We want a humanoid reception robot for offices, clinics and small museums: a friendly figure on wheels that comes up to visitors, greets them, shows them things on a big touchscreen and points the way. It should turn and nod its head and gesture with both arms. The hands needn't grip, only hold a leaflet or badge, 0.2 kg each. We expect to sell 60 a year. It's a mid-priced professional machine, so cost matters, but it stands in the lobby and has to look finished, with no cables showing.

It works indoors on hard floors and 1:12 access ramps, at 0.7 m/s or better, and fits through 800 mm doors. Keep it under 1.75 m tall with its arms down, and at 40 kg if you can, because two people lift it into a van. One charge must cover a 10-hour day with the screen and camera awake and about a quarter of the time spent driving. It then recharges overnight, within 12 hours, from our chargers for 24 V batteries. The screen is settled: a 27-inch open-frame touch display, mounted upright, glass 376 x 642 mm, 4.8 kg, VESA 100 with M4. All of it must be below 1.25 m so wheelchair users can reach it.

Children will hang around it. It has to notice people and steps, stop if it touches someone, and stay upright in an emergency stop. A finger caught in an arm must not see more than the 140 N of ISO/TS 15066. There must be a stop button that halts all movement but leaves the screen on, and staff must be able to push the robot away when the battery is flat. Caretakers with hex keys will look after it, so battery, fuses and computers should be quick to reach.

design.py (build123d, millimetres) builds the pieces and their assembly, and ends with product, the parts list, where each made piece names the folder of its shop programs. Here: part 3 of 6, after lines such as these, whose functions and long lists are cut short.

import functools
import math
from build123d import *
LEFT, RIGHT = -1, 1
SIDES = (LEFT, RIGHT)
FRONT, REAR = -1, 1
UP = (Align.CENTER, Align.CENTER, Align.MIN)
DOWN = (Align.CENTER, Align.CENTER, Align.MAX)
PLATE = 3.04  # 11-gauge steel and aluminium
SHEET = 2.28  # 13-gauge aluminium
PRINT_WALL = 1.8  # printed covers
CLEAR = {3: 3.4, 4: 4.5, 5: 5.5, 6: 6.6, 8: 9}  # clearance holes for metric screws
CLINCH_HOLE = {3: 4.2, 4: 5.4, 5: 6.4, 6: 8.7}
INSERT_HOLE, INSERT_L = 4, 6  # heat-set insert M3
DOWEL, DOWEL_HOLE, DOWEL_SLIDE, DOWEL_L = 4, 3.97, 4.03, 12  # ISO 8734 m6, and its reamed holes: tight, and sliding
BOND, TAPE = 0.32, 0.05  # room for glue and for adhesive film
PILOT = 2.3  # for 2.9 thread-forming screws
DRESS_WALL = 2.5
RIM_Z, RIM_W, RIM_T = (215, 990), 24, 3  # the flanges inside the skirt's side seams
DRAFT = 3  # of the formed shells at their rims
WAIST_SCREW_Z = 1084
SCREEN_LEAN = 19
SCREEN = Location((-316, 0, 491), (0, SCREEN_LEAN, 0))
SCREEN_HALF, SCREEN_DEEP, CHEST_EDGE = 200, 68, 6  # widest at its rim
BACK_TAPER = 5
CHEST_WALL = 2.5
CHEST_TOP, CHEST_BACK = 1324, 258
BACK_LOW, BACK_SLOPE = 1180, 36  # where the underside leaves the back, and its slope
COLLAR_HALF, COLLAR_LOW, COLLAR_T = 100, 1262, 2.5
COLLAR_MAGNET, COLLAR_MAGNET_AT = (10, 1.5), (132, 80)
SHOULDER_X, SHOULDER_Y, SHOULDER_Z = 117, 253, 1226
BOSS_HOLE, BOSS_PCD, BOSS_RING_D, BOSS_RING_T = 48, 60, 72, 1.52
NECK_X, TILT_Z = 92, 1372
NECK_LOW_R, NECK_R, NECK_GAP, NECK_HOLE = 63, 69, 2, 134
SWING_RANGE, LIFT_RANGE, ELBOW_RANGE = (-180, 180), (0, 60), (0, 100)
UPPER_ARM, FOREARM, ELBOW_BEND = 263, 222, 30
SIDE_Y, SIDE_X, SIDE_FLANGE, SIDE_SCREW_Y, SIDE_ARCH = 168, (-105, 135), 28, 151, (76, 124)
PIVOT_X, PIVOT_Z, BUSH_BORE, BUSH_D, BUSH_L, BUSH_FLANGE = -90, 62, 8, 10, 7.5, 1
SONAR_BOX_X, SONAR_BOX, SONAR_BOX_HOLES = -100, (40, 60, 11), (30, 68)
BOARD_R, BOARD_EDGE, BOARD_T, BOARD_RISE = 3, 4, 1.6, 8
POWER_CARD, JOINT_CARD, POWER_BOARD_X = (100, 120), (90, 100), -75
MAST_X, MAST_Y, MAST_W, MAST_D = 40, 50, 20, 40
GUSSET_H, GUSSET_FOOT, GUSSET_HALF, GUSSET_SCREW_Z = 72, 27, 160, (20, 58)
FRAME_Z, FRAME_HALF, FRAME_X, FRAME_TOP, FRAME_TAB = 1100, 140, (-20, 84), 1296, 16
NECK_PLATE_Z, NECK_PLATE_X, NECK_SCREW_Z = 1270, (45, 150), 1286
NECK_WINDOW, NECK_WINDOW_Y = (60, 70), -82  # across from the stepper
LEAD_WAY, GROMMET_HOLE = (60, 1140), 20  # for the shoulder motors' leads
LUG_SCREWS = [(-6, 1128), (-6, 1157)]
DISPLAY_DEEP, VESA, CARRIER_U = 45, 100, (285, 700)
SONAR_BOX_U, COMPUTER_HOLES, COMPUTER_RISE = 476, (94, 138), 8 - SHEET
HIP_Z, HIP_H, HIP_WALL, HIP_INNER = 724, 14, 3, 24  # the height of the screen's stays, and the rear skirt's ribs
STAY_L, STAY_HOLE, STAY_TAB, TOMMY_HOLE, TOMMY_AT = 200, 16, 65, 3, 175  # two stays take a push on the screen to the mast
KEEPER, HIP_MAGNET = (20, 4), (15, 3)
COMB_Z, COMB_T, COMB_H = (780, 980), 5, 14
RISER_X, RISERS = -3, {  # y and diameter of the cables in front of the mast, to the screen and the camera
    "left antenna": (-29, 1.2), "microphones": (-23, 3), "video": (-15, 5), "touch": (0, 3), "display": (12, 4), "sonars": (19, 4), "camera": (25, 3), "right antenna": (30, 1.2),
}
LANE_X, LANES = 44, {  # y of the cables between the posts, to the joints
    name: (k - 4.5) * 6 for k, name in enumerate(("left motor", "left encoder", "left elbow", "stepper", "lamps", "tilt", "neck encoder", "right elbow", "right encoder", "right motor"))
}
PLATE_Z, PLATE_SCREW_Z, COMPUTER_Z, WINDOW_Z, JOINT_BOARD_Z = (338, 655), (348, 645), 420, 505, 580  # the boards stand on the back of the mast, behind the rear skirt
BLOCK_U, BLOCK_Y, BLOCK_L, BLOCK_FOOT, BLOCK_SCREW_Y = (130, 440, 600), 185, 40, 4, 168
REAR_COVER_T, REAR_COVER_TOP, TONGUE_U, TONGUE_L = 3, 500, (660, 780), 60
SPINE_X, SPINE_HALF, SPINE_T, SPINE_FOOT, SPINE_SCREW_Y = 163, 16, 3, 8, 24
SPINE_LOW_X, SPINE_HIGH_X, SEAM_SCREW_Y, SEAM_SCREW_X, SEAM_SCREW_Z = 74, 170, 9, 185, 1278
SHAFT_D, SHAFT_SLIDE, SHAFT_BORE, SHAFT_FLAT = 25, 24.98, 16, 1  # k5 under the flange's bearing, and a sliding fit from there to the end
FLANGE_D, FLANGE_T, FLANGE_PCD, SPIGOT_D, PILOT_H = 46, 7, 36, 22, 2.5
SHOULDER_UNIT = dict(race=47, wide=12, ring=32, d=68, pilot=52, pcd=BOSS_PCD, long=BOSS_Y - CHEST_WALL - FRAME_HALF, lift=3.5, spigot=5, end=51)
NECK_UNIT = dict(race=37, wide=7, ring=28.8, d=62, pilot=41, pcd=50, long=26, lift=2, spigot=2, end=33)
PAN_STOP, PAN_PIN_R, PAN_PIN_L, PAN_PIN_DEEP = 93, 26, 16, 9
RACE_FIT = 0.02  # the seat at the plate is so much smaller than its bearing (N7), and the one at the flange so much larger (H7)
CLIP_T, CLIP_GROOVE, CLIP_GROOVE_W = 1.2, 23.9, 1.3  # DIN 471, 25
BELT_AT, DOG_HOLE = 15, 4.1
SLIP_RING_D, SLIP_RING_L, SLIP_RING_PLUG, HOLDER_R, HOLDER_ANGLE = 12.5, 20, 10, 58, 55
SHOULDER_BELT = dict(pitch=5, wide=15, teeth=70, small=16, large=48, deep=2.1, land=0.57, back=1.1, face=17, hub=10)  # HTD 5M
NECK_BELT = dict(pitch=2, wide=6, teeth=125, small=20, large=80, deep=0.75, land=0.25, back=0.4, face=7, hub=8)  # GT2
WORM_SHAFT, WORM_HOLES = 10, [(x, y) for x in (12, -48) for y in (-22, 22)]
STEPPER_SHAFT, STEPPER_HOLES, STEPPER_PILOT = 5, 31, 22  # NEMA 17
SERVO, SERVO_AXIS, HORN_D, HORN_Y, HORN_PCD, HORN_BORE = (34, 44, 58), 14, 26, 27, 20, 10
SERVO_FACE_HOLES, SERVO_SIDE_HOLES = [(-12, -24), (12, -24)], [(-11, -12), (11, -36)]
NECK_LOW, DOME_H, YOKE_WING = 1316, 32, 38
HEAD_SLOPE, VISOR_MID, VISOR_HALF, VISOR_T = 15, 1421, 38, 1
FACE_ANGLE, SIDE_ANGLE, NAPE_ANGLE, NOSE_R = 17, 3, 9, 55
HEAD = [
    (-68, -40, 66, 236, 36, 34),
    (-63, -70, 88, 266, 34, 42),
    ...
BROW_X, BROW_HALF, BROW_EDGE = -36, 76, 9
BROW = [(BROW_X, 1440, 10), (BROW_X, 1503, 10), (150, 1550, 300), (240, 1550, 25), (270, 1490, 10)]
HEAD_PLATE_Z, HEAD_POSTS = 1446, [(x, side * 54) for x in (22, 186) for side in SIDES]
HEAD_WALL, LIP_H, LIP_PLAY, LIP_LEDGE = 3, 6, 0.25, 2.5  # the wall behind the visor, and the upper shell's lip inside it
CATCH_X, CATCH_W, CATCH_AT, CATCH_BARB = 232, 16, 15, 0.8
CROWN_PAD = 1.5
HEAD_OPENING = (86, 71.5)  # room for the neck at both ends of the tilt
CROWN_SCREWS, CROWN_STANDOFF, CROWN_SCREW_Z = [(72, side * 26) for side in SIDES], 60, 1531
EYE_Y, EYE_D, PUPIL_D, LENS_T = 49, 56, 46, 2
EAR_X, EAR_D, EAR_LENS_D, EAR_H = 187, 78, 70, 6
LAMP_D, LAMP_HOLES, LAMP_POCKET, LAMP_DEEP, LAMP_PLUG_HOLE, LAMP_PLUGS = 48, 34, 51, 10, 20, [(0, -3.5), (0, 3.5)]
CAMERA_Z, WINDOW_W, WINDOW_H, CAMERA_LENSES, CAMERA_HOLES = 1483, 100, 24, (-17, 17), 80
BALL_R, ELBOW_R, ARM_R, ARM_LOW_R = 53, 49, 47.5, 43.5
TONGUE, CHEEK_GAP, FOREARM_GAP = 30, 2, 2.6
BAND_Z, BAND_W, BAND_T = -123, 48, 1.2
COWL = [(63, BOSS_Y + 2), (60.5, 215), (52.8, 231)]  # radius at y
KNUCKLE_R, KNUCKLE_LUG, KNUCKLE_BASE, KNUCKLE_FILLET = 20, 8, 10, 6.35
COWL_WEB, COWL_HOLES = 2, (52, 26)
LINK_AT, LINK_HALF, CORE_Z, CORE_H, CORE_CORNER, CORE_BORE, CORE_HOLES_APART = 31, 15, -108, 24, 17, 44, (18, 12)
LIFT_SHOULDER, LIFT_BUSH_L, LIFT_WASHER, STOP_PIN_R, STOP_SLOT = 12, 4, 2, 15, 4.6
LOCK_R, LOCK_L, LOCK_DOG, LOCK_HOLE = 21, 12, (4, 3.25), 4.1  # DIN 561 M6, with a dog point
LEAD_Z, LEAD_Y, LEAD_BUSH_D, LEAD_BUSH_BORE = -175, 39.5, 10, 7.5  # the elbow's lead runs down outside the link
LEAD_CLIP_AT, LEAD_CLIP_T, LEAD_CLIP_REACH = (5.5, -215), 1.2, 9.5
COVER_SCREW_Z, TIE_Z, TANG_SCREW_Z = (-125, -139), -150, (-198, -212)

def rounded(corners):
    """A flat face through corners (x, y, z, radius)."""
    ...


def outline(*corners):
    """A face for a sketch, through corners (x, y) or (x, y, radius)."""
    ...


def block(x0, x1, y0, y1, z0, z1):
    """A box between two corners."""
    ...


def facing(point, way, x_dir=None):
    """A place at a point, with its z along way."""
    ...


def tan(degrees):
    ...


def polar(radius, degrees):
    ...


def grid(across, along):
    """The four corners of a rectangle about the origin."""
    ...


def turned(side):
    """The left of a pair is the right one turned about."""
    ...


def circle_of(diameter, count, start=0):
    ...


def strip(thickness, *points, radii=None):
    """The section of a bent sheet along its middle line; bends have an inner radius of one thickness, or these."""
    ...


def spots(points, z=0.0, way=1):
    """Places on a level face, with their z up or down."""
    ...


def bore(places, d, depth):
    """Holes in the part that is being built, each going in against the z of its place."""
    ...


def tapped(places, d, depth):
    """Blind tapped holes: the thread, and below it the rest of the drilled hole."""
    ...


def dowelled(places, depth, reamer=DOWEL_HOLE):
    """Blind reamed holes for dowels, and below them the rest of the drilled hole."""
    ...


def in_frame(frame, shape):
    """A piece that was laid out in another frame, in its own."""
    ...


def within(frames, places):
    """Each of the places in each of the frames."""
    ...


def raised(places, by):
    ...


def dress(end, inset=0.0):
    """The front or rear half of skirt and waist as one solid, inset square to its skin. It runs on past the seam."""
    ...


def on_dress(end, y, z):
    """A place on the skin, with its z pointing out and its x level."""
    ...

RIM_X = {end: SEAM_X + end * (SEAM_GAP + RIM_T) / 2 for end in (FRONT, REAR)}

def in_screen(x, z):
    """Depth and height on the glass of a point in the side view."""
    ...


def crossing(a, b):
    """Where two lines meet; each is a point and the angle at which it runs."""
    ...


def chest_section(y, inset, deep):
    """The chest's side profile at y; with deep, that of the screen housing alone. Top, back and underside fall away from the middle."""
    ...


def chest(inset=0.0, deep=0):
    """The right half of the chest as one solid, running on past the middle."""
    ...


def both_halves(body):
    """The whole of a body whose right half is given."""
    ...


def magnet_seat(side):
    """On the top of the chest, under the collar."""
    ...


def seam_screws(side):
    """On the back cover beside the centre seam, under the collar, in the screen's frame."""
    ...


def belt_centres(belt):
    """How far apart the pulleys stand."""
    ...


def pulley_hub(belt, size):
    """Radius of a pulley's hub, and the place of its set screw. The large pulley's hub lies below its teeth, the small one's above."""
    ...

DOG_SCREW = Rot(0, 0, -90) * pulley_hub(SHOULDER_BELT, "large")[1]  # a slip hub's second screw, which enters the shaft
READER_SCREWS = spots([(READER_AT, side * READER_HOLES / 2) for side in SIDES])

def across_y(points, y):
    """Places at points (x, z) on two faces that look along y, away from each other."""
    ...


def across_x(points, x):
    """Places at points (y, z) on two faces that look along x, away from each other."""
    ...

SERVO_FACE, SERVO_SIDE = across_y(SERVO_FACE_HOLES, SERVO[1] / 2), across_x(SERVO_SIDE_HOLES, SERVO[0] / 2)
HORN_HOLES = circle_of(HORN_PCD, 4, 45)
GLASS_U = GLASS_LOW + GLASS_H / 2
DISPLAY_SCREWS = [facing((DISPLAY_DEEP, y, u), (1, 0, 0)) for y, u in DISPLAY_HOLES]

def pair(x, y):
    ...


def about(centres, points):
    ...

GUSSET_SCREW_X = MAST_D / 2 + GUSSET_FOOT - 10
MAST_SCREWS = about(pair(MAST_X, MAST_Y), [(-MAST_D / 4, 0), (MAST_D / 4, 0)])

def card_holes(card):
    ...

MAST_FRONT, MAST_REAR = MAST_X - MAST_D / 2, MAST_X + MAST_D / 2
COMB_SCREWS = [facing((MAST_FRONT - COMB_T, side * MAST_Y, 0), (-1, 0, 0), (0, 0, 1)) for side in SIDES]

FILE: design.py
@functools.cache
def make_cable_comb():
    """The cables snap into its keyholes."""
    tip, tail = RISER_X - 5, LANE_X + 5
    with BuildPart() as comb:
        with BuildSketch(Plane.YZ.offset(MAST_FRONT)):
            RectangleRounded(2 * MAST_Y + MAST_W, COMB_H, 3)
        extrude(amount=-COMB_T)
        with BuildSketch():
            add(outline((tail, -34, 2), (tip, -34, 2), (tip, 34, 2), (tail, 34, 2)))
            with Locations(((MAST_FRONT + LANE_X) / 2 - 2, 0)):
                RectangleRounded(14, 54, 4, mode=Mode.SUBTRACT)
            for x, y, d, way in [*((RISER_X, y, d, Align.MAX) for y, d in RISERS.values()), *((LANE_X, y, 3, Align.MIN) for y in LANES.values())]:
                with Locations((x, y)):
                    Circle(d / 2, mode=Mode.SUBTRACT)
                    Rectangle(10, 0.8 * d, align=(way, Align.CENTER), mode=Mode.SUBTRACT)
        extrude(amount=COMB_T / 2, both=True)
        bore(COMB_SCREWS, CLEAR[5], COMB_T)
    return comb.part


BOARD_PLATE = facing((MAST_REAR, 0, 0), (1, 0, 0), (0, 0, 1))  # its x runs up the mast
PLATE_SCREWS = [point for z in PLATE_SCREW_Z for point in pair(z, MAST_Y)]
PLATE_POSTS = about([(COMPUTER_Z, 0)], grid(*COMPUTER_HOLES)) + about([(JOINT_BOARD_Z, 0)], card_holes(JOINT_CARD))


def make_board_plate():
    (low, high), wide, narrow, step = PLATE_Z, COMPUTER_HOLES[1] / 2 + 9, MAST_Y + MAST_W / 2, COMPUTER_Z + COMPUTER_HOLES[0] / 2 + 10
    right = [(low, wide, 8), (step, wide, 8), (step + 20, narrow, 8), (high, narrow, 8)]
    with BuildPart() as plate:
        with BuildSketch():
            add(outline(*right, *((x, -y, r) for x, y, r in right[::-1])))
            for x, long in ((COMPUTER_Z, 100), (WINDOW_Z, 36), (JOINT_BOARD_Z, 70)):  # air, and a cable way in the middle
                with Locations((x, 0)):
                    RectangleRounded(long, 72, 8, mode=Mode.SUBTRACT)
        extrude(amount=SHEET)
        bore(spots(PLATE_SCREWS, SHEET), CLEAR[5], SHEET)
        bore(spots(PLATE_POSTS, SHEET), CLINCH_HOLE[3], SHEET)
    return plate.part


KEEPERS = [facing((MAST_REAR, side * MAST_Y, HIP_Z), (1, 0, 0)) for side in SIDES]


@functools.cache
def make_hip_rib_right():
    """Glued into the rear skirt, behind its seam flange. Its magnet draws the skirt to the mast."""
    low, high, skin, face = HIP_Z - HIP_H / 2, HIP_Z + HIP_H / 2, DRESS_WALL + 2 * TAPE, MAST_REAR + KEEPER[1] + 0.3
    front = RIM_X[REAR] + RIM_T / 2 + TAPE
    with BuildPart() as rib:
        add(dress(REAR, skin) & block(front, 200, HIP_INNER, 200, low, high))
        add(dress(REAR, skin + HIP_WALL) & block(0, 200, 0, 200, low - 1, high + 1), mode=Mode.SUBTRACT)
        with BuildSketch(Plane.XY.offset(HIP_Z)):  # web
            add(outline((front, 200), (front, 135), (face, MAST_Y + 30, 20), (face, HIP_INNER), (200, HIP_INNER), (200, 200)))
        add(extrude(amount=HIP_WALL / 2, both=True, mode=Mode.PRIVATE) & dress(REAR, skin + 1))
        with Locations(facing((face, MAST_Y, HIP_Z), (1, 0, 0))):
            Cylinder(HIP_MAGNET[0] / 2 + 2.5, 6, align=UP)
        bore([facing((face, MAST_Y, HIP_Z), (-1, 0, 0))], HIP_MAGNET[0] + 0.2, HIP_MAGNET[1] - 0.25)
    return rib.part


def make_hip_rib_left():
    with BuildPart() as rib:
        add(make_hip_rib_right())
        mirror(about=Plane.XZ, mode=Mode.REPLACE)
    return rib.part


GUSSET_HOLES = [facing((MAST_D / 2 + PLATE, side * MAST_Y, z), (1, 0, 0), (0, 0, 1)) for side in SIDES for z in GUSSET_SCREW_Z]


@functools.cache
def make_mast_gusset():
    wall = MAST_D / 2 + PLATE / 2
    with BuildPart() as gusset:
        with BuildSketch(Plane.XZ):
            add(strip(PLATE, (wall, GUSSET_H), (wall, PLATE / 2), (MAST_D / 2 + GUSSET_FOOT, PLATE / 2)))
        extrude(amount=GUSSET_HALF, both=True)
        with BuildSketch(Plane.YZ):
            shoulder = [(GUSSET_HALF, -1), (GUSSET_HALF, 18, 4), (MAST_Y + 16, GUSSET_H, 8)]
            add(outline(*shoulder, *((-c[0], *c[1:]) for c in shoulder[::-1])))
            with Locations((0, 36)):  # cable way
                RectangleRounded(60, 40, 10, mode=Mode.SUBTRACT)
        extrude(amount=MAST_D + GUSSET_FOOT, mode=Mode.INTERSECT)
        bore(GUSSET_HOLES, CLEAR[5], PLATE)
        bore(spots(pair(GUSSET_SCREW_X, SIDE_SCREW_Y), PLATE), CLEAR[5], PLATE)
    return gusset.part


# A drive's frame lies on the plate that carries it: z runs out along the shaft, and the motor stands on x
SHOULDER_DRIVE = [facing((SHOULDER_X, side * FRAME_HALF, SHOULDER_Z), (0, side, 0), (-1, 0, 0)) for side in SIDES]
NECK_DRIVE = facing((NECK_X, 0, NECK_PLATE_Z + PLATE), (0, 0, 1), (0, 1, 0))
WORM_MOTOR = [facing((SHOULDER_X - belt_centres(SHOULDER_BELT), side * FRAME_HALF, SHOULDER_Z), (0, -side, 0), (0, 0, 1)) for side in SIDES]
STEPPER = NECK_DRIVE * Pos(belt_centres(NECK_BELT), 0) * Rot(180, 0, 0)
SHOULDER_READER = [facing((SHOULDER_X, side * (FRAME_HALF - PLATE), SHOULDER_Z), (0, -side, 0), (0, 0, -1)) for side in SIDES]
NECK_READER = facing((NECK_X, 0, NECK_PLATE_Z), (0, 0, -1), (1, 0, 0))
NECK_PLATE_SCREWS = across_y([(NECK_PLATE_X[0] + 15, NECK_SCREW_Z), (NECK_PLATE_X[1] - 15, NECK_SCREW_Z)], FRAME_HALF)
SLIP_RINGS = [facing((SHOULDER_X, side * (FRAME_HALF - SHOULDER_UNIT["end"]), SHOULDER_Z), (0, -side, 0), (-1, 0, -tan(HOLDER_ANGLE))) for side in SIDES]
HOLDER_FOOT = PLATE - SHOULDER_UNIT["end"]  # the cheek's inner face
HOLDER_SCREWS = spots(pair(HOLDER_R, 7), HOLDER_FOOT, -1)
SPINE_SCREWS = spots(pair(SPINE_LOW_X, SPINE_SCREW_Y), FRAME_Z, -1) + spots(pair(SPINE_HIGH_X, SPINE_SCREW_Y), NECK_PLATE_Z, -1)
WAIST_SCREW = on_dress(FRONT, 0, WAIST_SCREW_Z)
WAIST_TAB = WAIST_SCREW * Pos(0, 0, -DRESS_WALL - 0.1)


def housing_screws(unit):
    """From behind the plate into a bearing housing."""
    return spots(circle_of(unit["pcd"], 4, 45), -PLATE, -1)


def slots(places, d, travel, way):
    """Slotted holes that let a motor slide to tension its belt."""
    for place in places:
        with Locations(facing(place.position, Plane(place).z_dir, way)):
            Box(travel, d, PLATE, align=DOWN, mode=Mode.SUBTRACT)
            with GridLocations(travel, 1, 2, 1):
                Cylinder(d / 2, PLATE, align=DOWN, mode=Mode.SUBTRACT)

def make_chest_frame():
    wall, web, (front, rear) = FRAME_HALF - PLATE / 2, FRAME_Z + PLATE / 2, FRAME_X
    with BuildPart() as frame:
        with BuildSketch(Plane.YZ):
            add(strip(PLATE, (-wall, FRAME_TOP), (-wall, web), (wall, web), (wall, FRAME_TOP)))
        extrude(amount=200, both=True)
        with BuildSketch(Plane.XZ):  # the cheeks
            add(outline((front, FRAME_Z - 1), (rear, FRAME_Z - 1), (rear, FRAME_Z + 12), (165, 1170, 15), (165, FRAME_TOP, 10), (35, FRAME_TOP, 10), (front, 1235, 15)))
        extrude(amount=FRAME_HALF, both=True, mode=Mode.INTERSECT)
        with BuildSketch(Plane.XZ):  # tab for the waist
            tab = Plane(WAIST_TAB).offset(-PLATE / 2)
            add(strip(PLATE, *((tab.origin.X + (z - tab.origin.Z) * tab.y_dir.X / tab.y_dir.Z, z) for z in (WAIST_SCREW_Z - 9, web)), (MAST_X, web)))
        extrude(amount=FRAME_TAB / 2, both=True)
        with BuildSketch(Plane.XY.offset(FRAME_Z)):  # cable way
            with Locations((RISER_X, 0), (LANE_X, 0)):
                RectangleRounded(20, 70, 6)
        extrude(amount=PLATE, mode=Mode.SUBTRACT)
        bore(spots(MAST_SCREWS, FRAME_Z + PLATE) + NECK_PLATE_SCREWS + across_y(LUG_SCREWS, FRAME_HALF), CLEAR[5], PLATE)
        bore(within(SHOULDER_READER, READER_SCREWS), 3, PLATE)
        bore(SPINE_SCREWS[:2] + raised(within(SLIP_RINGS, HOLDER_SCREWS), PLATE), CLEAR[3], PLATE)
        bore([WAIST_TAB], CLINCH_HOLE[4], PLATE)
        bore(SHOULDER_DRIVE, SHOULDER_UNIT["pilot"] + 0.2, PLATE)
        bore(within(SHOULDER_DRIVE, housing_screws(SHOULDER_UNIT)), CLEAR[4], PLATE)
        bore(across_y([LEAD_WAY], FRAME_HALF), GROMMET_HOLE, PLATE)
        slots(raised(WORM_MOTOR, PLATE), 17, 4, (1, 0, 0))
        slots(within(WORM_MOTOR, spots(WORM_HOLES, PLATE)), CLEAR[5], 4, (1, 0, 0))
    return frame.part


@functools.cache
def make_slip_ring_holder():
    """It stands on the cheek beside the pulley, and reaches over the shaft's end."""
    low, high = 5, 13
    with BuildPart() as holder:
        with BuildSketch(Plane.XY.offset(HOLDER_FOOT)):
            with Locations((HOLDER_R, 0)):
                RectangleRounded(10, 24, 4)
        extrude(amount=high - HOLDER_FOOT)
        with BuildSketch(Plane.XY.offset(low)):
            with Locations((HOLDER_R / 2 - 3, 0)):
                SlotOverall(HOLDER_R + 14, 20)
            Circle(SLIP_RING_D / 2 + 0.1, mode=Mode.SUBTRACT)
        extrude(amount=high - low)
        bore(HOLDER_SCREWS, PILOT, 12)
    return holder.part


STEPPER_SCREWS = within([STEPPER], spots(grid(STEPPER_HOLES, STEPPER_HOLES), PLATE))


def make_neck_plate():
    wall, web = FRAME_HALF - 1.5 * PLATE, NECK_PLATE_Z + PLATE / 2
    with BuildPart() as plate:
        with BuildSketch(Plane.YZ.offset(NECK_PLATE_X[0])):
            add(strip(PLATE, (-wall, FRAME_TOP), (-wall, web), (wall, web), (wall, FRAME_TOP)))
        extrude(amount=NECK_PLATE_X[1] - NECK_PLATE_X[0])
        with BuildSketch(Plane.XY.offset(NECK_PLATE_Z)):  # tongue for the spine
            with Locations((NECK_PLATE_X[1], 0)):
                RectangleRounded(2 * (SPINE_HIGH_X + 8 - NECK_PLATE_X[1]), 2 * SPINE_SCREW_Y + 16, 6)
        extrude(amount=PLATE)
        with BuildSketch(Plane.XY.offset(NECK_PLATE_Z)):
            with Locations((sum(NECK_PLATE_X) / 2, NECK_WINDOW_Y)):
                RectangleRounded(*NECK_WINDOW, 10)
        extrude(amount=PLATE, mode=Mode.SUBTRACT)
        bore(SPINE_SCREWS[2:], CLEAR[3], PLATE)
        bore(raised(NECK_PLATE_SCREWS, -PLATE), CLINCH_HOLE[5], PLATE)
        bore([NECK_DRIVE], NECK_UNIT["pilot"] + 0.2, PLATE)
        bore(within([NECK_DRIVE], housing_screws(NECK_UNIT)), CLEAR[4], PLATE)
        bore(within([NECK_READER], READER_SCREWS), 3, PLATE)
        slots(raised([STEPPER], PLATE), STEPPER_PILOT + 0.5, 3, (0, 1, 0))
        slots(STEPPER_SCREWS, CLEAR[3], 3, (0, 1, 0))
    return plate.part


def housing_holes(unit):
    """Places, threads and depths of a bearing housing's tapped holes."""
    holes = [(raised(housing_screws(unit), -PLATE), 4, 9)]
    return holes + [(spots(circle_of(unit["pcd"], 4), unit["long"]), 3, 8)] * (unit is SHOULDER_UNIT)


def housing_land(unit):
    """The radius of the shoulders, which touch the outer rings only."""
    return (unit["race"] - unit["ring"] + SHAFT_D) / 2 + 0.4


def housing(unit):
    race, outside, pilot, long = (unit["race"] - RACE_FIT) / 2, unit["d"] / 2, unit["pilot"] / 2, unit["long"]
    land, low, high, slide = housing_land(unit), unit["wide"] - PILOT_H, long - unit["wide"], race + RACE_FIT
    with BuildPart() as part:
        with BuildSketch(Plane.XZ):
            add(outline(
                (race + 0.5, -PILOT_H), (pilot - 0.5, -PILOT_H), (pilot, 0.5 - PILOT_H), (pilot, 0), (outside, 0), (outside, long), (slide + 0.5, long),
                (slide, long - 0.5), (slide, high), (land, high), (land, low), (race, low), (race, 0.5 - PILOT_H),
            ))
        revolve()
        for places, d, depth in housing_holes(unit):
            tapped(places, d, depth)
    return part.part


@functools.cache
def make_shoulder_housing():
    return housing(SHOULDER_UNIT)


PAN_PIN_ANGLE = PAN_STOP + math.degrees(math.asin(DOWEL / PAN_PIN_R))
PAN_STOPS = spots([polar(PAN_PIN_R, side * PAN_PIN_ANGLE) for side in SIDES], NECK_UNIT["long"])


def make_neck_housing():
    with BuildPart() as part:
        add(housing(NECK_UNIT))
        dowelled(PAN_STOPS, PAN_PIN_DEEP)
    return part.part


def flange_face(unit):
    return unit["long"] + unit["lift"] + FLANGE_T


def flange_holes(unit):
    return spots(circle_of(FLANGE_PCD, 4, 45), flange_face(unit))


def hollow_shaft(unit):
    """Its flat faces -x."""
    seat, collar, hole, face, end = SHAFT_D / 2, unit["ring"] / 2 - 0.4, SHAFT_BORE / 2, flange_face(unit), -unit["end"]
    top, spigot, groove = face + unit["spigot"], SPIGOT_D / 2 - 0.03, -PILOT_H - CLIP_GROOVE_W
    slide, land = SHAFT_SLIDE / 2, unit["long"] - unit["wide"]
    with BuildPart() as shaft:
        with BuildSketch(Plane.XZ):
            add(outline(
                (hole + 1, end), (slide - 1, end), (slide, end + 1), (slide, groove), (CLIP_GROOVE / 2, groove), (CLIP_GROOVE / 2, -PILOT_H), (slide, -PILOT_H), (slide, land - 1), (seat, land),
                (seat, unit["long"]), (collar, unit["long"]), (collar, face - FLANGE_T), (FLANGE_D / 2, face - FLANGE_T), (FLANGE_D / 2, face),
                (spigot, face), (spigot, top - 0.5), (spigot - 0.5, top), (hole + 1, top), (hole, top - 1), (hole, end + 1),
            ))
        revolve()
        add(block(-seat, SHAFT_FLAT - seat, -seat, seat, end, -BELT_AT), mode=Mode.SUBTRACT)
        bore(flange_holes(unit), 4, FLANGE_T)
    return shaft.part


def belt_plane(belt):
    return Pos(0, 0, -BELT_AT - 1 - belt["face"] / 2)


DOG_SEAT = belt_plane(SHOULDER_BELT) * DOG_SCREW * Pos(0, 0, SHAFT_D / 2 - pulley_hub(SHOULDER_BELT, "large")[0])
PAN_DOG = facing((FLANGE_D / 2, 0, flange_face(NECK_UNIT) - FLANGE_T / 2), (1, 0, 0))
FLANGE_DOWEL = Pos(FLANGE_PCD / 2, 0, flange_face(SHOULDER_UNIT))


@functools.cache
def make_shoulder_shaft():
    with BuildPart() as shaft:
        add(hollow_shaft(SHOULDER_UNIT))
        bore([DOG_SEAT], DOG_HOLE, SHAFT_D / 2)
        bore([FLANGE_DOWEL], DOWEL_HOLE, FLANGE_T)
    return shaft.part


def make_neck_shaft():
    with BuildPart() as shaft:
        add(hollow_shaft(NECK_UNIT))
        dowelled([PAN_DOG], PAN_PIN_DEEP)
    return shaft.part


def make_boss_ring():
    """Spreads the grip of the four screws over the back cover's boss."""
    with BuildPart() as ring:
        with BuildSketch():
            Circle(BOSS_RING_D / 2)
            Circle(BOSS_HOLE / 2, mode=Mode.SUBTRACT)
            with PolarLocations(BOSS_PCD / 2, 4):
                Circle(CLEAR[3] / 2, mode=Mode.SUBTRACT)
        extrude(amount=BOSS_RING_T)
    return ring.part


def under_seam(inset, half):
    """What lies so far inside the chest's skin, on both sides of the centre seam."""
    right = Solid.make_loft([chest_section(y, inset, 0) for y in (0, half)], ruled=True)
    return (right + right.mirror(Plane.XZ)).moved(SCREEN)


def make_back_spine():
    """Both back covers bear on it along their seam. It stands on the chest frame and on the neck plate."""
    skin, low, high = CHEST_WALL + 0.1, FRAME_Z + PLATE, NECK_PLATE_Z + PLATE
    seats = raised(within([SCREEN], seam_screws(LEFT) + seam_screws(RIGHT)), -skin)
    with BuildPart() as spine:
        add(under_seam(skin, SPINE_HALF))
        add(under_seam(skin + SPINE_T, SPINE_HALF + 1), mode=Mode.SUBTRACT)
        with BuildSketch(Plane.XZ):  # web
            add(outline((SPINE_X, 1400), (300, 1400), (300, low), (SPINE_X, low), (SPINE_X, low + 30), (CHEST_BACK - 35, BACK_LOW + 15, 30), (CHEST_BACK - 35, high + 3, 20), (SPINE_X, high + 3)))
        add(extrude(amount=SPINE_T / 2, both=True, mode=Mode.PRIVATE) & under_seam(skin + 1, SPINE_HALF))
        add(block(SPINE_X, 300, -SPINE_HALF, SPINE_HALF, low, 1400), mode=Mode.INTERSECT)
        with BuildSketch(Plane.XZ):  # arm to the lower foot
            add(outline((SPINE_LOW_X, low), (SPINE_X - 20, low), (SPINE_X + 4, low + 18), (SPINE_X + 4, low + 30), (SPINE_LOW_X, low + SPINE_FOOT + 4)))
        extrude(amount=SPINE_T, both=True)
        for x, z in ((SPINE_LOW_X, low), (SPINE_HIGH_X, high)):
            with BuildSketch(Plane.XY.offset(z)), Locations((x, 0)):
                SlotOverall(2 * SPINE_SCREW_Y + 14, 14, rotation=90)
            extrude(amount=SPINE_FOOT + 4)
        with Locations(*raised(seats, -1)):
            Cylinder(4.5, INSERT_L + 2, align=DOWN)
        bore(raised(seats, 1), INSERT_HOLE, INSERT_L + 2.5)
        bore(raised(SPINE_SCREWS, -PLATE), PILOT, SPINE_FOOT + 4)
    return spine.part


# ---------------------------------------------------------------- Inside the screen housing, in the screen's frame

CARRIER_HALF = FRAME_HALF - PLATE - 0.05
CARRIER_BACK = DISPLAY_DEEP + SHEET
SCREEN_SONAR_BOX = facing((CARRIER_BACK + COMPUTER_RISE, 0, SONAR_BOX_U), (1, 0, 0), (0, 1, 0))
SONAR_BOX_POSTS = within([SCREEN_SONAR_BOX], spots(grid(*SONAR_BOX_HOLES), -COMPUTER_RISE - SHEET))
LUG_NUTS = across_y([in_screen(*point) for point in LUG_SCREWS], CARRIER_HALF - SHEET)

STAY_STUDS = [facing((MAST_FRONT - STAY_L - SHEET, side * MAST_Y, HIP_Z), (1, 0, 0)) for side in SIDES]  # in the robot's frame


def make_screen_carrier():
    wall, web, (low, high), rail = CARRIER_HALF - SHEET / 2, DISPLAY_DEEP + SHEET / 2, CARRIER_U, SCREEN_DEEP - REAR_COVER_T - 2
    lug = [(*in_screen(x, z), radius) for x, z, radius in ((-38, 1109, 0), (5, 1115, 6), (5, 1168, 6), (-26, 1168, 6))]
    with BuildPart() as carrier:
        with BuildSketch():
            add(strip(SHEET, (120, -wall), (web, -wall), (web, wall), (120, wall)))
        extrude(amount=800)
        with BuildSketch(Plane.XZ):
            add(outline((40, low), (rail, low, 5), (rail, lug[0][1] - 8), *lug[1:], (DISPLAY_DEEP + 9, high), (40, high)))
        extrude(amount=CARRIER_HALF, both=True, mode=Mode.INTERSECT)
        with BuildSketch(Plane.XZ):  # upright tab for the stays
            tip = in_screen(MAST_FRONT - STAY_L - SHEET / 2, HIP_Z - 10)
            add(strip(SHEET, tip, tuple(crossing((tip, 90 + SCREEN_LEAN), ((web, 0), 90)))[:2], (web, low + 5)))
        extrude(amount=STAY_TAB, both=True)
        with BuildSketch(Plane.YZ.offset(DISPLAY_DEEP)):  # windows
            with Locations((0, 595)):
                RectangleRounded(160, 100, 12)
            with Locations((0, GLASS_U)):
                RectangleRounded(70, 70, 12)
            with Locations(*[(side * 98, GLASS_U) for side in SIDES]):
                RectangleRounded(40, 100, 12)
        extrude(amount=SHEET, mode=Mode.SUBTRACT)
        bore(raised(DISPLAY_SCREWS, SHEET), CLEAR[4], SHEET)
        bore(raised(SONAR_BOX_POSTS, SHEET), CLINCH_HOLE[3], SHEET)
        bore(raised(within([SCREEN.inverse()], STAY_STUDS), SHEET), 5, SHEET)  # plain, for the clinch studs
        bore(raised(LUG_NUTS, SHEET), CLINCH_HOLE[5], SHEET)
    return carrier.part


BLOCK_DEEP = SCREEN_DEEP - REAR_COVER_T - DISPLAY_DEEP
BLOCKS = [facing((SCREEN_DEEP - REAR_COVER_T, side * BLOCK_Y, u), (1, 0, 0), (0, side, 0)) for side in SIDES for u in BLOCK_U]


@functools.cache
def make_cover_block():
    """Glued into the chest front, and screwed to the display through a slot that lets the two grow differently. It also takes the rear cover's screw."""
    wall, foot = SCREEN_HALF - CHEST_WALL - BLOCK_Y - REAR_COVER_T * tan(DRAFT) - 0.1, BLOCK_FOOT - BLOCK_DEEP
    hole = BLOCK_SCREW_Y - BLOCK_Y
    with BuildPart() as part:
        with BuildSketch(Plane.XZ):
            add(outline((-6, 0), (-6, foot, 3), (hole - 8, foot), (hole - 8, -BLOCK_DEEP), (wall - BLOCK_DEEP * tan(DRAFT), -BLOCK_DEEP), (wall, 0)))
        extrude(amount=BLOCK_L / 2, both=True)
        with BuildSketch(Plane.XY.offset(foot)), Locations((hole, 0)):
            SlotOverall(CLEAR[4] + 2, CLEAR[4], rotation=90)
        extrude(amount=-BLOCK_FOOT, mode=Mode.SUBTRACT)
        bore([Pos()], PILOT, 12)
    return part.part


SEAM_TONGUES = [facing((SCREEN_DEEP, side * (SCREEN_HALF - CHEST_WALL), u), (0, 0, side), (1, 0, 0)) for side in SIDES for u in TONGUE_U]


@functools.cache
def make_seam_tongue():
    """Glued into the chest front's rim; the back cover's front edge lies on it."""
    glued, lap = 16, 10
    with BuildPart() as part:
        with BuildSketch():
            skin = [(-glued, -glued * tan(DRAFT) - 0.1), (0, -0.1), (lap, -lap * tan(BACK_TAPER) - 0.2)]
            add(outline(*skin, *((x, y - SPINE_T) for x, y in skin[::-1])))
        extrude(amount=TONGUE_L / 2, both=True)
    return part.part


def make_screen_rear_cover():
    half = SCREEN_HALF - CHEST_WALL - 0.5
    with BuildPart() as cover:
        with BuildSketch():
            add(outline((0, -half, 4), (REAR_COVER_TOP, -half), (REAR_COVER_TOP, half), (0, half, 4)))
            with Locations((GLASS_U + 40, 0)):  # vents over the display's electronics
                with GridLocations(10, 70, 9, 2):
                    SlotOverall(56, 4, rotation=90, mode=Mode.SUBTRACT)
            stays = crossing((in_screen(0, HIP_Z), SCREEN_LEAN), ((SCREEN_DEEP - REAR_COVER_T / 2, 0), 90))
            with Locations(*pair(stays.Y, MAST_Y)):
                SlotOverall(STAY_HOLE + 3, STAY_HOLE, mode=Mode.SUBTRACT)
        extrude(amount=REAR_COVER_T)
        bore(spots([point for u in BLOCK_U[:2] for point in pair(u, BLOCK_Y)], REAR_COVER_T), CLEAR[3], REAR_COVER_T)
    return cover.part


COLLAR = Pos(NECK_X, 0, CHEST_TOP)


def make_collar():
    with BuildPart() as collar:
        with BuildSketch(Plane(SCREEN.inverse() * Location(Plane.YZ))):
            with Locations((0, COLLAR_LOW + 50)):
                RectangleRounded(2 * COLLAR_HALF, 100, 12)
        extrude(amount=300, both=True)
        add(both_halves(chest(-COLLAR_T - 0.1)), mode=Mode.INTERSECT)
        add(both_halves(chest(-0.1)), mode=Mode.SUBTRACT)
        with Locations(SCREEN.inverse() * COLLAR):
            Cylinder(NECK_LOW_R + NECK_GAP + 1, 60, mode=Mode.SUBTRACT)
        with Locations(*[SCREEN.inverse() * magnet_seat(side) for side in SIDES]):
            Cylinder(COLLAR_MAGNET[0] / 2 + 0.1, COLLAR_MAGNET[1] + TAPE, align=UP, mode=Mode.SUBTRACT)
    return in_frame(SCREEN.inverse() * COLLAR, collar.part)


# ---------------------------------------------------------------- Neck and head

TILT = Pos(NECK_X, 0, TILT_Z)
YOKE_Z = NECK_PLATE_Z + PLATE + flange_face(NECK_UNIT) - TILT_Z  # below the tilt axis
SLEEVE_SCREWS = spots([(end * YOKE_WING, 0) for end in SIDES], YOKE_Z + SHEET)
SLEEVE_LUG = 12


def make_neck_yoke():
    leg, base, top = SERVO[1] / 2 + SHEET / 2, YOKE_Z + SHEET / 2, SERVO_FACE_HOLES[0][1] + 6
    with BuildPart() as yoke:
        with BuildSketch(Plane.YZ):
            add(strip(SHEET, (-leg, top), (-leg, base), (leg, base), (leg, top)))
        extrude(amount=19, both=True)
        with BuildSketch(Plane.XY.offset(YOKE_Z)):  # wings for the sleeve
            RectangleRounded(2 * YOKE_WING + 14, 24, 8)
        extrude(amount=SHEET)
        bore([Pos(0, 0, YOKE_Z + SHEET)], SPIGOT_D + 0.1, SHEET)
        bore(spots(circle_of(FLANGE_PCD, 4, 45), YOKE_Z + SHEET), CLEAR[4], SHEET)
        bore(raised(SERVO_FACE, SHEET), CLEAR[3], SHEET)
        bore(SLEEVE_SCREWS, CLINCH_HOLE[3], SHEET)
    return yoke.part


def make_neck_sleeve():
    low, w = NECK_LOW - TILT_Z, PRINT_WALL
    rim = lambda r: (math.sqrt(r**2 - DOME_H**2), DOME_H)
    with BuildPart() as sleeve:
        with BuildSketch(Plane.XZ):
            with BuildLine():
                Polyline((NECK_R, 0), (NECK_LOW_R, low), (NECK_LOW_R - w, low), (NECK_R - w, 0))
                RadiusArc((NECK_R - w, 0), rim(NECK_R - w), w - NECK_R)  # the dome closes the head's opening at every tilt
                Line(rim(NECK_R - w), rim(NECK_R))
                RadiusArc(rim(NECK_R), (NECK_R, 0), NECK_R)
            make_face()
        revolve()
        for end in SIDES:  # lugs
            add(block(end * YOKE_WING, end * (NECK_LOW_R - 1), -4, 4, low, YOKE_Z + SHEET + SLEEVE_LUG))
        with Locations(*SLEEVE_SCREWS):
            Cylinder(5, SLEEVE_LUG, align=UP)
        bore(raised(SLEEVE_SCREWS, SLEEVE_LUG), CLEAR[3], SLEEVE_LUG)
    return sleeve.part


CHEEK_FOOT = [(x, HORN_Y + 14) for x in (-8, 8)]


def make_head_cheek():
    leg, top, half = HORN_Y + SHEET / 2, HEAD_PLATE_Z - TILT_Z, 14
    with BuildPart() as cheek:
        with BuildSketch(Plane.YZ):
            add(strip(SHEET, (leg, -half), (leg, top - SHEET / 2), (HORN_Y + 21, top - SHEET / 2)))
        extrude(amount=half, both=True)
        with BuildSketch(Plane.XZ):
            Circle(half)
            Rectangle(2 * half, top + 1, align=(Align.CENTER, Align.MIN))
        extrude(amount=60, both=True, mode=Mode.INTERSECT)
        bore(across_y(HORN_HOLES, HORN_Y + SHEET)[4:], CLEAR[3], SHEET)
        bore(across_y([(0, 0)], HORN_Y + SHEET)[1:], HORN_BORE, SHEET)
        bore(spots(CHEEK_FOOT, top), CLINCH_HOLE[3], SHEET)
    return cheek.part


HEAD_PLATE_SCREWS = [(NECK_X + x, side * y) for side in SIDES for x, y in CHEEK_FOOT]


def make_head_plate():
    (front, _), (rear, half) = HEAD_POSTS[0], HEAD_POSTS[-1]
    with BuildPart() as plate:
        with BuildSketch():
            with Locations(((front + rear) / 2, 0)):
                RectangleRounded(rear - front + 16, 2 * half + 16, 8)
            with Locations((42, 0)):  # cable ways
                RectangleRounded(34, 70, 10, mode=Mode.SUBTRACT)
            with Locations((146, 0)):
                RectangleRounded(60, 80, 10, mode=Mode.SUBTRACT)
        extrude(amount=SHEET)
        bore(spots(HEAD_POSTS + HEAD_PLATE_SCREWS, SHEET), CLEAR[3], SHEET)
        bore(spots(CROWN_SCREWS, SHEET), CLINCH_HOLE[4], SHEET)
    return plate.part


HEAD_FRAME = Location((0, 0, VISOR_MID), (0, -HEAD_SLOPE, 0))  # along the visor


def head_plan(row):
    """Nose, temple, rear corner and nape on the right of one row of the head, each with its radius."""
    _, nose, half, nape, temple_r, rear_r = row
    side = ((0, half), -SIDE_ANGLE)
    temple, rear = crossing(((nose, 0), 90 - FACE_ANGLE), side), crossing(((nape, 0), 90 + NAPE_ANGLE), side)
    return [(nose, 0, NOSE_R), (temple.X, temple.Y, temple_r), (rear.X, rear.Y, rear_r), (nape, 0, NOSE_R)]


def visor_z(x, h=0):
    return VISOR_MID + h + x * tan(HEAD_SLOPE)


def head_layer(low, high):
    """What lies between two heights over the visor's middle."""
    return Solid.extrude(rounded([(x, -200, visor_z(x, h), 0) for x, h in ((-200, low), (400, low), (400, high), (-200, high))]), (0, 400, 0))


def head_section(row):
    right = head_plan(row)
    return rounded([(x, y, visor_z(x, row[0]), r) for x, y, r in right + [(x, -y, r) for x, y, r in right[2:0:-1]]]).outer_wire()


def head_plug(*steps):
    """A solid with the plan of the lower shell's mouth. Each step: a height over the rim, and how far it lies inside the wall."""
    _, nose, half, nape, *radii = HEAD[5]
    rows = [(VISOR_HALF + h, nose + d, half - d, nape - d, *(r - PRINT_WALL - inset for r in radii)) for h, inset in steps for d in [HEAD_WALL + inset]]
    return Solid.make_loft([head_section(row) for row in rows], ruled=True)


@functools.cache
def head(hollow=False):
    """The head's skin as one solid, or the room inside it."""
    rows, w = HEAD, PRINT_WALL * hollow
    if hollow:  # a little thicker behind the visor
        rise = (1, 1, 0.8, 0, 0, 0, -0.8, -1, -1)
        rows = [(h + w * up, nose + d, half - d, nape - d, r0 - w, r1 - w) for (h, nose, half, nape, r0, r1), up in zip(HEAD, rise) for d in [w * 0.7 if up else HEAD_WALL]]
    wires = [head_section(row) for row in rows]
    body = Solid.make_loft(wires[:4]).fuse(Solid.make_loft(wires[3:6]), Solid.make_loft(wires[5:]))
    corners = [(x + w * (1 if x < 0 else -1), w - BROW_HALF, z - w, r - w) for x, z, r in BROW]
    brow = Solid.extrude(rounded(corners), (0, 2 * (BROW_HALF - w), 0))
    return body + brow.fillet(BROW_EDGE - w, [edge for edge in brow.edges() if abs(edge.center().Y) > 1])


def on_face(side):
    """The middle of an eye, on the visor's outside."""
    x = HEAD[4][1] + EYE_Y * tan(FACE_ANGLE)
    return facing((x, side * EYE_Y, visor_z(x)), (-1, side * tan(FACE_ANGLE), 0), (0, 0, 1))


EYES = [on_face(side) for side in SIDES]
EARS = [facing((EAR_X, side * (HEAD[4][2] - EAR_X * tan(SIDE_ANGLE)), visor_z(EAR_X)), (tan(SIDE_ANGLE), side, 0), (0, 0, 1)) for side in SIDES]
LAMPS = raised(EYES + EARS, -LAMP_DEEP)
LAMP_SCREWS = spots([(end * LAMP_HOLES / 2, 0) for end in SIDES])


def visor_band(outside, inside, margin):
    """A band from ear to ear between two depths under the skin."""
    _, nose, half, nape, temple_r, _ = HEAD[4]
    mid = (outside + inside) / 2
    row = (0, nose + mid / math.cos(math.radians(FACE_ANGLE)), half - mid, nape, 0, 0)
    (nose, *_), (x, y, _) = head_plan(row)[:2]
    end = (EAR_X + margin, row[2] - (EAR_X + margin) * tan(SIDE_ANGLE))
    plan = strip(inside - outside, (end[0], -end[1]), (x, -y), (nose, 0), (x, y), end, radii=(temple_r - inside, NOSE_R - inside, temple_r - inside))
    return Solid.extrude(Pos(0, 0, 1300) * plan, (0, 0, 300)) & head_layer(-VISOR_HALF + 1 - margin, VISOR_HALF - 0.3 + 4 * margin)


def make_visor():
    with BuildPart() as visor:
        add(visor_band(0, VISOR_T, 0))
        bore(EYES, EYE_D + 0.4, VISOR_T)
        bore(EARS, LAMP_POCKET + 8, VISOR_T + 0.1)
    return visor.part


CATCHES = [  # across the side walls at the rim: x runs into the wall from its inner face, and y up
    Plane((CATCH_X, side * (HEAD[5][2] - HEAD_WALL - CATCH_X * tan(SIDE_ANGLE)), visor_z(CATCH_X, VISOR_HALF)), (tan(SIDE_ANGLE), side, 0), (side, -tan(SIDE_ANGLE), 0)) for side in SIDES
]


def make_head_lower():
    seat, deep = VISOR_T + 0.1, CATCH_BARB + 0.2
    with BuildPart() as shell:
        add(head() & head_layer(-100, VISOR_HALF))
        add(head(True), mode=Mode.SUBTRACT)
        for catch in CATCHES:  # grooves for the upper shell's catches
            with BuildSketch(catch), Locations((0, -CATCH_AT)):
                add(outline((-1, 1), (deep, -deep), (deep, -2.5), (-1, -4)))
            extrude(amount=CATCH_W / 2 + 1, both=True, mode=Mode.SUBTRACT)
        for x, y in HEAD_POSTS:  # posts for the head plate
            floor = visor_z(x, HEAD[0][0]) + 1.5
            with Locations((x, y, floor)):
                Cone(5, 4, HEAD_PLATE_Z - floor, align=UP)
        bore(spots(HEAD_POSTS, HEAD_PLATE_Z), PILOT, 12)
        with Locations(*raised(EYES + EARS, -2)):  # lamp pockets
            Cylinder(LAMP_POCKET / 2 + 2, LAMP_DEEP, align=DOWN)
        with Locations(*within(LAMPS, LAMP_SCREWS)):
            Cylinder(3.5, 9, align=DOWN)
        add(visor_band(-3, seat, 0.3), mode=Mode.SUBTRACT)
        bore(raised(EYES + EARS, 1), LAMP_POCKET, LAMP_DEEP + 1)
        bore(LAMPS, LAMP_PLUG_HOLE, 3)  # for the plugs
        bore(within(LAMPS, LAMP_SCREWS), PILOT, 9)
        with BuildSketch(Plane.XY.offset(TILT_Z + 45)):
            with Locations((NECK_X, 0)):
                Ellipse(*HEAD_OPENING)
        extrude(amount=-100, mode=Mode.SUBTRACT)
    return in_frame(HEAD_FRAME, shell.part)


BROW_FACE = facing((BROW_X, 0, CAMERA_Z), (-1, 0, 0), (0, 1, 0))
CAMERA = BROW_FACE * Pos(0, 0, -12)
CAMERA_SCREWS = spots([(side * CAMERA_HOLES / 2, 0) for side in SIDES], -BOARD_T, -1)
CROWN_SEAT = HEAD_PLATE_Z + SHEET + CROWN_STANDOFF + CROWN_PAD


def make_head_upper():
    """Its lip locates it in the lower shell. Its screws squeeze rubber washers and so draw rim onto rim, and two catches hold the nape down."""
    inner = LIP_PLAY + PRINT_WALL
    with BuildPart() as shell:
        add(head() & head_layer(VISOR_HALF, 200))
        add(head(True) & head_layer(VISOR_HALF + LIP_LEDGE, 200), mode=Mode.SUBTRACT)
        add(head_plug((-LIP_H, LIP_PLAY + 0.8), (2 - LIP_H, LIP_PLAY), (0, LIP_PLAY)))  # lip, with a lead-in
        for catch in CATCHES:
            with BuildSketch(catch), Locations((0, -CATCH_AT - TAPE)):
                add(outline((-inner - 1, CATCH_AT - 3), (-LIP_PLAY - TAPE, CATCH_AT - 3), (-LIP_PLAY - TAPE, LIP_PLAY + TAPE), (CATCH_BARB, -CATCH_BARB), (CATCH_BARB, -1.3), (-1, -4), (-inner - 1, -4)))
            extrude(amount=CATCH_W / 2, both=True)
        add(head_plug((-2 * CATCH_AT, inner), (LIP_LEDGE, inner)), mode=Mode.SUBTRACT)
        with Locations(*spots(CROWN_SCREWS, CROWN_SEAT)):
            Cylinder(5, CROWN_SCREW_Z - CROWN_SEAT, align=UP)
        bore(spots(CROWN_SCREWS, CROWN_SCREW_Z + 5), 10, 5)
        bore(spots(CROWN_SCREWS, CROWN_SCREW_Z), CLEAR[4], CROWN_SCREW_Z - CROWN_SEAT)
        with BuildSketch(Plane(BROW_FACE * Pos(0, 0, -1))):  # pad behind the window
            SlotOverall(WINDOW_W + 4, WINDOW_H + 4)
        extrude(amount=-2.2)
        with Locations(*within([CAMERA], spots([(side * CAMERA_HOLES / 2, 0) for side in SIDES]))):
            Cylinder(3.5, 10, align=UP)
        with BuildSketch(Plane(BROW_FACE)):
            SlotOverall(WINDOW_W + 0.4, WINDOW_H + 0.4)
        extrude(amount=-VISOR_T - 0.1, mode=Mode.SUBTRACT)
        bore(within([BROW_FACE], spots([(x, 0) for x in CAMERA_LENSES])), 11, 4)
        bore([BROW_FACE], 6, 4)
        bore(within([CAMERA], raised(CAMERA_SCREWS, -BOARD_T)), PILOT, 9)
    return in_frame(HEAD_FRAME, shell.part)


def make_camera_window():
    with BuildPart() as window:
        with BuildSketch():
            SlotOverall(WINDOW_W, WINDOW_H)
        extrude(amount=VISOR_T)
    return window.part


def disc(d, thick):
    with BuildPart() as part:
        Cylinder(d / 2, thick, align=UP)
    return part.part


def make_eye_lens():
    return disc(EYE_D, LENS_T)


def make_pupil():
    """Masks the lens, so that a ring of light is left."""
    return disc(PUPIL_D, VISOR_T)


def make_ear_lens():
    return disc(EAR_LENS_D, LENS_T)


def make_ear_rim():
    seat, inner = EAR_H - LENS_T, EAR_LENS_D / 2 + 0.2
    with BuildPart() as rim:
        with BuildSketch(Plane.XZ):
            add(outline((LAMP_POCKET / 2, 0), (EAR_D / 2, 0), (EAR_D / 2 - 1, EAR_H, 1), (inner, EAR_H), (inner, seat), (inner - 3, seat), (LAMP_POCKET / 2, 1.2)))
        revolve()
    return rim.part


def make_lamp_board():
    with BuildPart() as board:
        Cylinder(LAMP_D / 2, BOARD_T, align=UP)
        bore(raised(LAMP_SCREWS, BOARD_T), 3.2, BOARD_T)
    return board.part


# ---------------------------------------------------------------- Arms

ARMS = [Pos(SHOULDER_X, side * SHOULDER_Y, SHOULDER_Z) * turned(side) for side in SIDES]
ELBOWS = [Pos(SHOULDER_X, side * SHOULDER_Y, SHOULDER_Z - UPPER_ARM) for side in SIDES]
FOREARMS = [elbow * Rot(0, ELBOW_BEND, 0) * turned(side) for elbow, side in zip(ELBOWS, SIDES)]
WRISTS = [elbow * Rot(0, ELBOW_BEND, 0) * Pos(0, 0, -FOREARM) for elbow in ELBOWS]
KNUCKLE_Y = FRAME_HALF + flange_face(SHOULDER_UNIT) - SHOULDER_Y
KNUCKLE_DOWELS = across_y([(end * FLANGE_PCD / 2, 0) for end in SIDES], -KNUCKLE_Y)[:2]  # one serves the left arm, and one the right

COWL_SCREWS = across_y(grid(*COWL_HOLES), -KNUCKLE_Y)[:4]
KNUCKLE_SCREWS = across_y(circle_of(FLANGE_PCD, 4, 45), KNUCKLE_Y + KNUCKLE_BASE)[4:]
CAP_SCREWS = spots([(end * (TONGUE - 5), -10) for end in SIDES], KNUCKLE_R)
CAP_FLOOR = 16
STOP_PINS = across_x([(0, STOP_PIN_R)], TONGUE)
LOCK_SCREWS = [facing((end * (TONGUE - KNUCKLE_LUG), -LOCK_R, 0), (-end, 0, 0), (0, 1, 0)) for end in SIDES]  # between the lugs, under the cap


def ball(radius, z=0.0, pole=(0, 0, 1), seam=(0, -1, 0)):
    return Solid.make_sphere(radius, Plane((0, 0, z), seam, pole))


@functools.cache
def make_knuckle():
    inner, back = TONGUE - KNUCKLE_LUG, KNUCKLE_Y + KNUCKLE_BASE
    with BuildPart() as knuckle:
        with BuildSketch(Plane.YZ):
            Circle(KNUCKLE_R)
            add(outline((KNUCKLE_Y, -KNUCKLE_R), (0, -KNUCKLE_R), (0, KNUCKLE_R), (KNUCKLE_Y, KNUCKLE_R)))
        extrude(amount=TONGUE, both=True)
        with BuildSketch():
            add(outline((-inner, back, KNUCKLE_FILLET), (inner, back, KNUCKLE_FILLET), (inner, KNUCKLE_R + 1), (-inner, KNUCKLE_R + 1)))
        extrude(amount=KNUCKLE_R, both=True, mode=Mode.SUBTRACT)
        bore([facing((0, back, 0), (0, 1, 0))], SPIGOT_D, KNUCKLE_BASE)
        bore(KNUCKLE_SCREWS, CLEAR[4], KNUCKLE_BASE)
        bore(across_x([(0, 0)], TONGUE) + LOCK_SCREWS, 6, KNUCKLE_LUG)
        dowelled(KNUCKLE_DOWELS, 6, DOWEL_SLIDE)
        bore(STOP_PINS, DOWEL_HOLE, KNUCKLE_LUG)
        tapped(CAP_SCREWS + COWL_SCREWS, 3, 6)
    return knuckle.part


@functools.cache
def make_shoulder_cowl():
    skin = [(r, y - SHOULDER_Y) for r, y in COWL]
    inside, hole = [(r - PRINT_WALL, y) for r, y in skin], FLANGE_D / 2 + 0.4
    with BuildPart() as cowl:
        with BuildSketch():
            with BuildLine():
                ThreePointArc(*skin)
                Line(skin[-1], inside[-1])
                ThreePointArc(*inside[::-1])
                Line(inside[0], skin[0])
            make_face()
            add(outline((hole, KNUCKLE_Y - COWL_WEB), (skin[1][0] + 0.7, KNUCKLE_Y - COWL_WEB), (skin[1][0] + 0.7, KNUCKLE_Y), (hole, KNUCKLE_Y)))  # web
        revolve(axis=Axis.Y)
        with Locations((0, 0, -KNUCKLE_R - 6)):  # the upper arm hangs here
            Cylinder(ARM_R + CHEEK_GAP, 60, align=DOWN, mode=Mode.SUBTRACT)
            Box(2 * KNUCKLE_R + 4, 2 * (COWL_WEB - KNUCKLE_Y) + 0.2, 29, align=DOWN, mode=Mode.SUBTRACT)
        bore(raised(COWL_SCREWS, COWL_WEB), CLEAR[3], COWL_WEB)
    return cowl.part


@functools.cache
def make_shoulder_cap():
    with BuildPart() as cap:
        add(ball(BALL_R))
        add(ball(BALL_R - PRINT_WALL), mode=Mode.SUBTRACT)
        with Locations(*CAP_SCREWS):
            Cylinder(4.8, BALL_R, align=UP)
        add(ball(BALL_R), mode=Mode.INTERSECT)
        add(block(-TONGUE, TONGUE, -20, BALL_R + 1, -BALL_R - 1, BALL_R + 1), mode=Mode.INTERSECT)
        add(block(-TONGUE, TONGUE, -20, 12, -BALL_R - 1, 0), mode=Mode.SUBTRACT)  # cable way
        bore(raised(CAP_SCREWS, 40), 6.2, 40 - CAP_FLOOR)
        bore(raised(CAP_SCREWS, CAP_FLOOR), CLEAR[3], CAP_FLOOR)
    return cap.part


CORE_SCREWS, CORE_DOWELS = ([(end * CORE_HOLES_APART[0] / 2, CORE_Z + way * CORE_HOLES_APART[1] / 2) for end in SIDES] for way in (1, -1))
CORE_HOLES, CORE_PINS = (across_x(points, LINK_AT) + across_y(points, LINK_AT) for points in (CORE_SCREWS, CORE_DOWELS))


def core_outline():
    quarter = [(LINK_AT, -CORE_CORNER), (LINK_AT, CORE_CORNER), (CORE_CORNER, LINK_AT), (-CORE_CORNER, LINK_AT)]
    return outline(*quarter, *((-x, -y) for x, y in quarter))


@functools.cache
def make_arm_core():
    with BuildPart() as core:
        with BuildSketch(Plane.XY.offset(CORE_Z)):
            add(core_outline())
            Circle(CORE_BORE / 2, mode=Mode.SUBTRACT)
        extrude(amount=CORE_H / 2, both=True)
        bore(CORE_HOLES, 4, LINK_AT - 15)
        bore(CORE_PINS, DOWEL_HOLE, LINK_AT - 15)
    return core.part


@functools.cache
def make_shoulder_link():
    short = math.degrees((STOP_SLOT - DOWEL - 0.1) / 2 / STOP_PIN_R)  # the slot is wider than its pin
    with BuildPart() as link:
        with BuildSketch():
            Circle(KNUCKLE_R + 3)
            add(outline((-19, 0), (-LINK_HALF, CORE_Z - CORE_H / 2, 3), (LINK_HALF, CORE_Z - CORE_H / 2, 3), (19, 0)))
            add(outline((-6, KNUCKLE_R), (-LOCK_R - 8, 7, 6), (-LOCK_R - 8, -7, 6), (-LINK_HALF, -35)))  # ear for the lock screw
            Circle(BUSH_D / 2, mode=Mode.SUBTRACT)
            with Locations((-LOCK_R, 0)):
                Circle(LOCK_HOLE / 2, mode=Mode.SUBTRACT)
            SlotArc(CenterArc((0, 0), STOP_PIN_R, 90 - short, 2 * short - LIFT_RANGE[1], mode=Mode.PRIVATE), STOP_SLOT, mode=Mode.SUBTRACT)
            with Locations(*CORE_SCREWS):
                Circle(CLEAR[4] / 2, mode=Mode.SUBTRACT)
            with Locations(*CORE_DOWELS):
                Circle(DOWEL_SLIDE / 2, mode=Mode.SUBTRACT)
        extrude(amount=PLATE)
    return link.part


HUB_T = LINK_AT - HORN_Y
LEAD_BUSHES = [(0, LEAD_Z), (0, -UPPER_ARM)]  # the servo's lead goes out through the first, and in along the elbow's axis


@functools.cache
def make_elbow_link():
    with BuildPart() as link:
        with BuildSketch():
            add(outline((-LINK_HALF, CORE_Z + CORE_H / 2, 3), (LINK_HALF, CORE_Z + CORE_H / 2, 3), (14, -UPPER_ARM), (-14, -UPPER_ARM)))
            with Locations((0, -UPPER_ARM)):
                Circle(14)
                with Locations(*HORN_HOLES):
                    Circle(CLEAR[3] / 2, mode=Mode.SUBTRACT)
            with Locations(*CORE_SCREWS):
                Circle(CLEAR[4] / 2, mode=Mode.SUBTRACT)
            with Locations(*CORE_DOWELS):
                Circle(DOWEL_SLIDE / 2, mode=Mode.SUBTRACT)
            with Locations(*[(0, z) for z in COVER_SCREW_Z]):
                Circle(1.5, mode=Mode.SUBTRACT)
            with Locations(*LEAD_BUSHES):
                Circle(LEAD_BUSH_D / 2, mode=Mode.SUBTRACT)
            with Locations(LEAD_CLIP_AT):
                Circle(2, mode=Mode.SUBTRACT)
        extrude(amount=PLATE)
    return link.part


@functools.cache
def make_lead_bush():
    with BuildPart() as part:
        Cylinder(LEAD_BUSH_D / 2 + 0.02, PLATE, align=DOWN)
        Cylinder(LEAD_BUSH_D / 2 - 0.25, PLATE + HUB_T, align=DOWN)  # lines the horn spacer too
        Cylinder(LEAD_BUSH_D / 2 + 1.5, 1, align=UP)
        Cylinder(LEAD_BUSH_BORE / 2, 20, mode=Mode.SUBTRACT)
        fillet(part.edges().filter_by(GeomType.CIRCLE).group_by(SortBy.RADIUS)[0], 0.8)
    return part.part


LEAD_IN_CLIP = (-LEAD_CLIP_REACH, 1.5 + LEAD_CLIP_T)


@functools.cache
def make_lead_clip():
    with BuildPart() as part:
        with BuildSketch(Plane.XZ):
            add(outline((-LEAD_CLIP_REACH, 0), (5, 0), (5, 2 * LEAD_CLIP_T), (-LEAD_CLIP_REACH, 2 * LEAD_CLIP_T)))
            with Locations(LEAD_IN_CLIP):
                Circle(LEAD_IN_CLIP[1])
                Circle(LEAD_IN_CLIP[1] - LEAD_CLIP_T, mode=Mode.SUBTRACT)
        extrude(amount=5, both=True)
        Cylinder(2.2, 10, mode=Mode.SUBTRACT)
    return part.part


def make_horn_spacer():
    with BuildPart() as spacer:
        Cylinder(HORN_D / 2, HUB_T, align=UP)
        bore([Pos(0, 0, HUB_T)], HORN_BORE, HUB_T)
        bore(spots(HORN_HOLES, HUB_T), CLEAR[3], HUB_T)
    return spacer.part


def upper_arm(inset):
    """The upper arm with both its balls, as one solid. The band's seat is sunk."""
    high, low, r, seat = BAND_Z + BAND_W / 2, BAND_Z - BAND_W / 2, ARM_R - inset, ARM_R - inset - BAND_T - 0.1
    tube = outline((0, 0), (r, 0), (r, high + inset), (seat, high + inset), (seat, low - inset), (r, low - inset), (ARM_LOW_R - inset, -UPPER_ARM + 25), (ARM_LOW_R - inset, -UPPER_ARM), (0, -UPPER_ARM))
    return Solid.revolve(Plane((0, 0, 0), (0, -1, 0), (-1, 0, 0)) * tube, 360, Axis.Z).fuse(ball(BALL_R - inset), ball(ELBOW_R - inset, -UPPER_ARM))


COVER_SCREWS = across_y([(0, z) for z in COVER_SCREW_Z], LINK_AT + PLATE)
COVER_FLOOR = 5
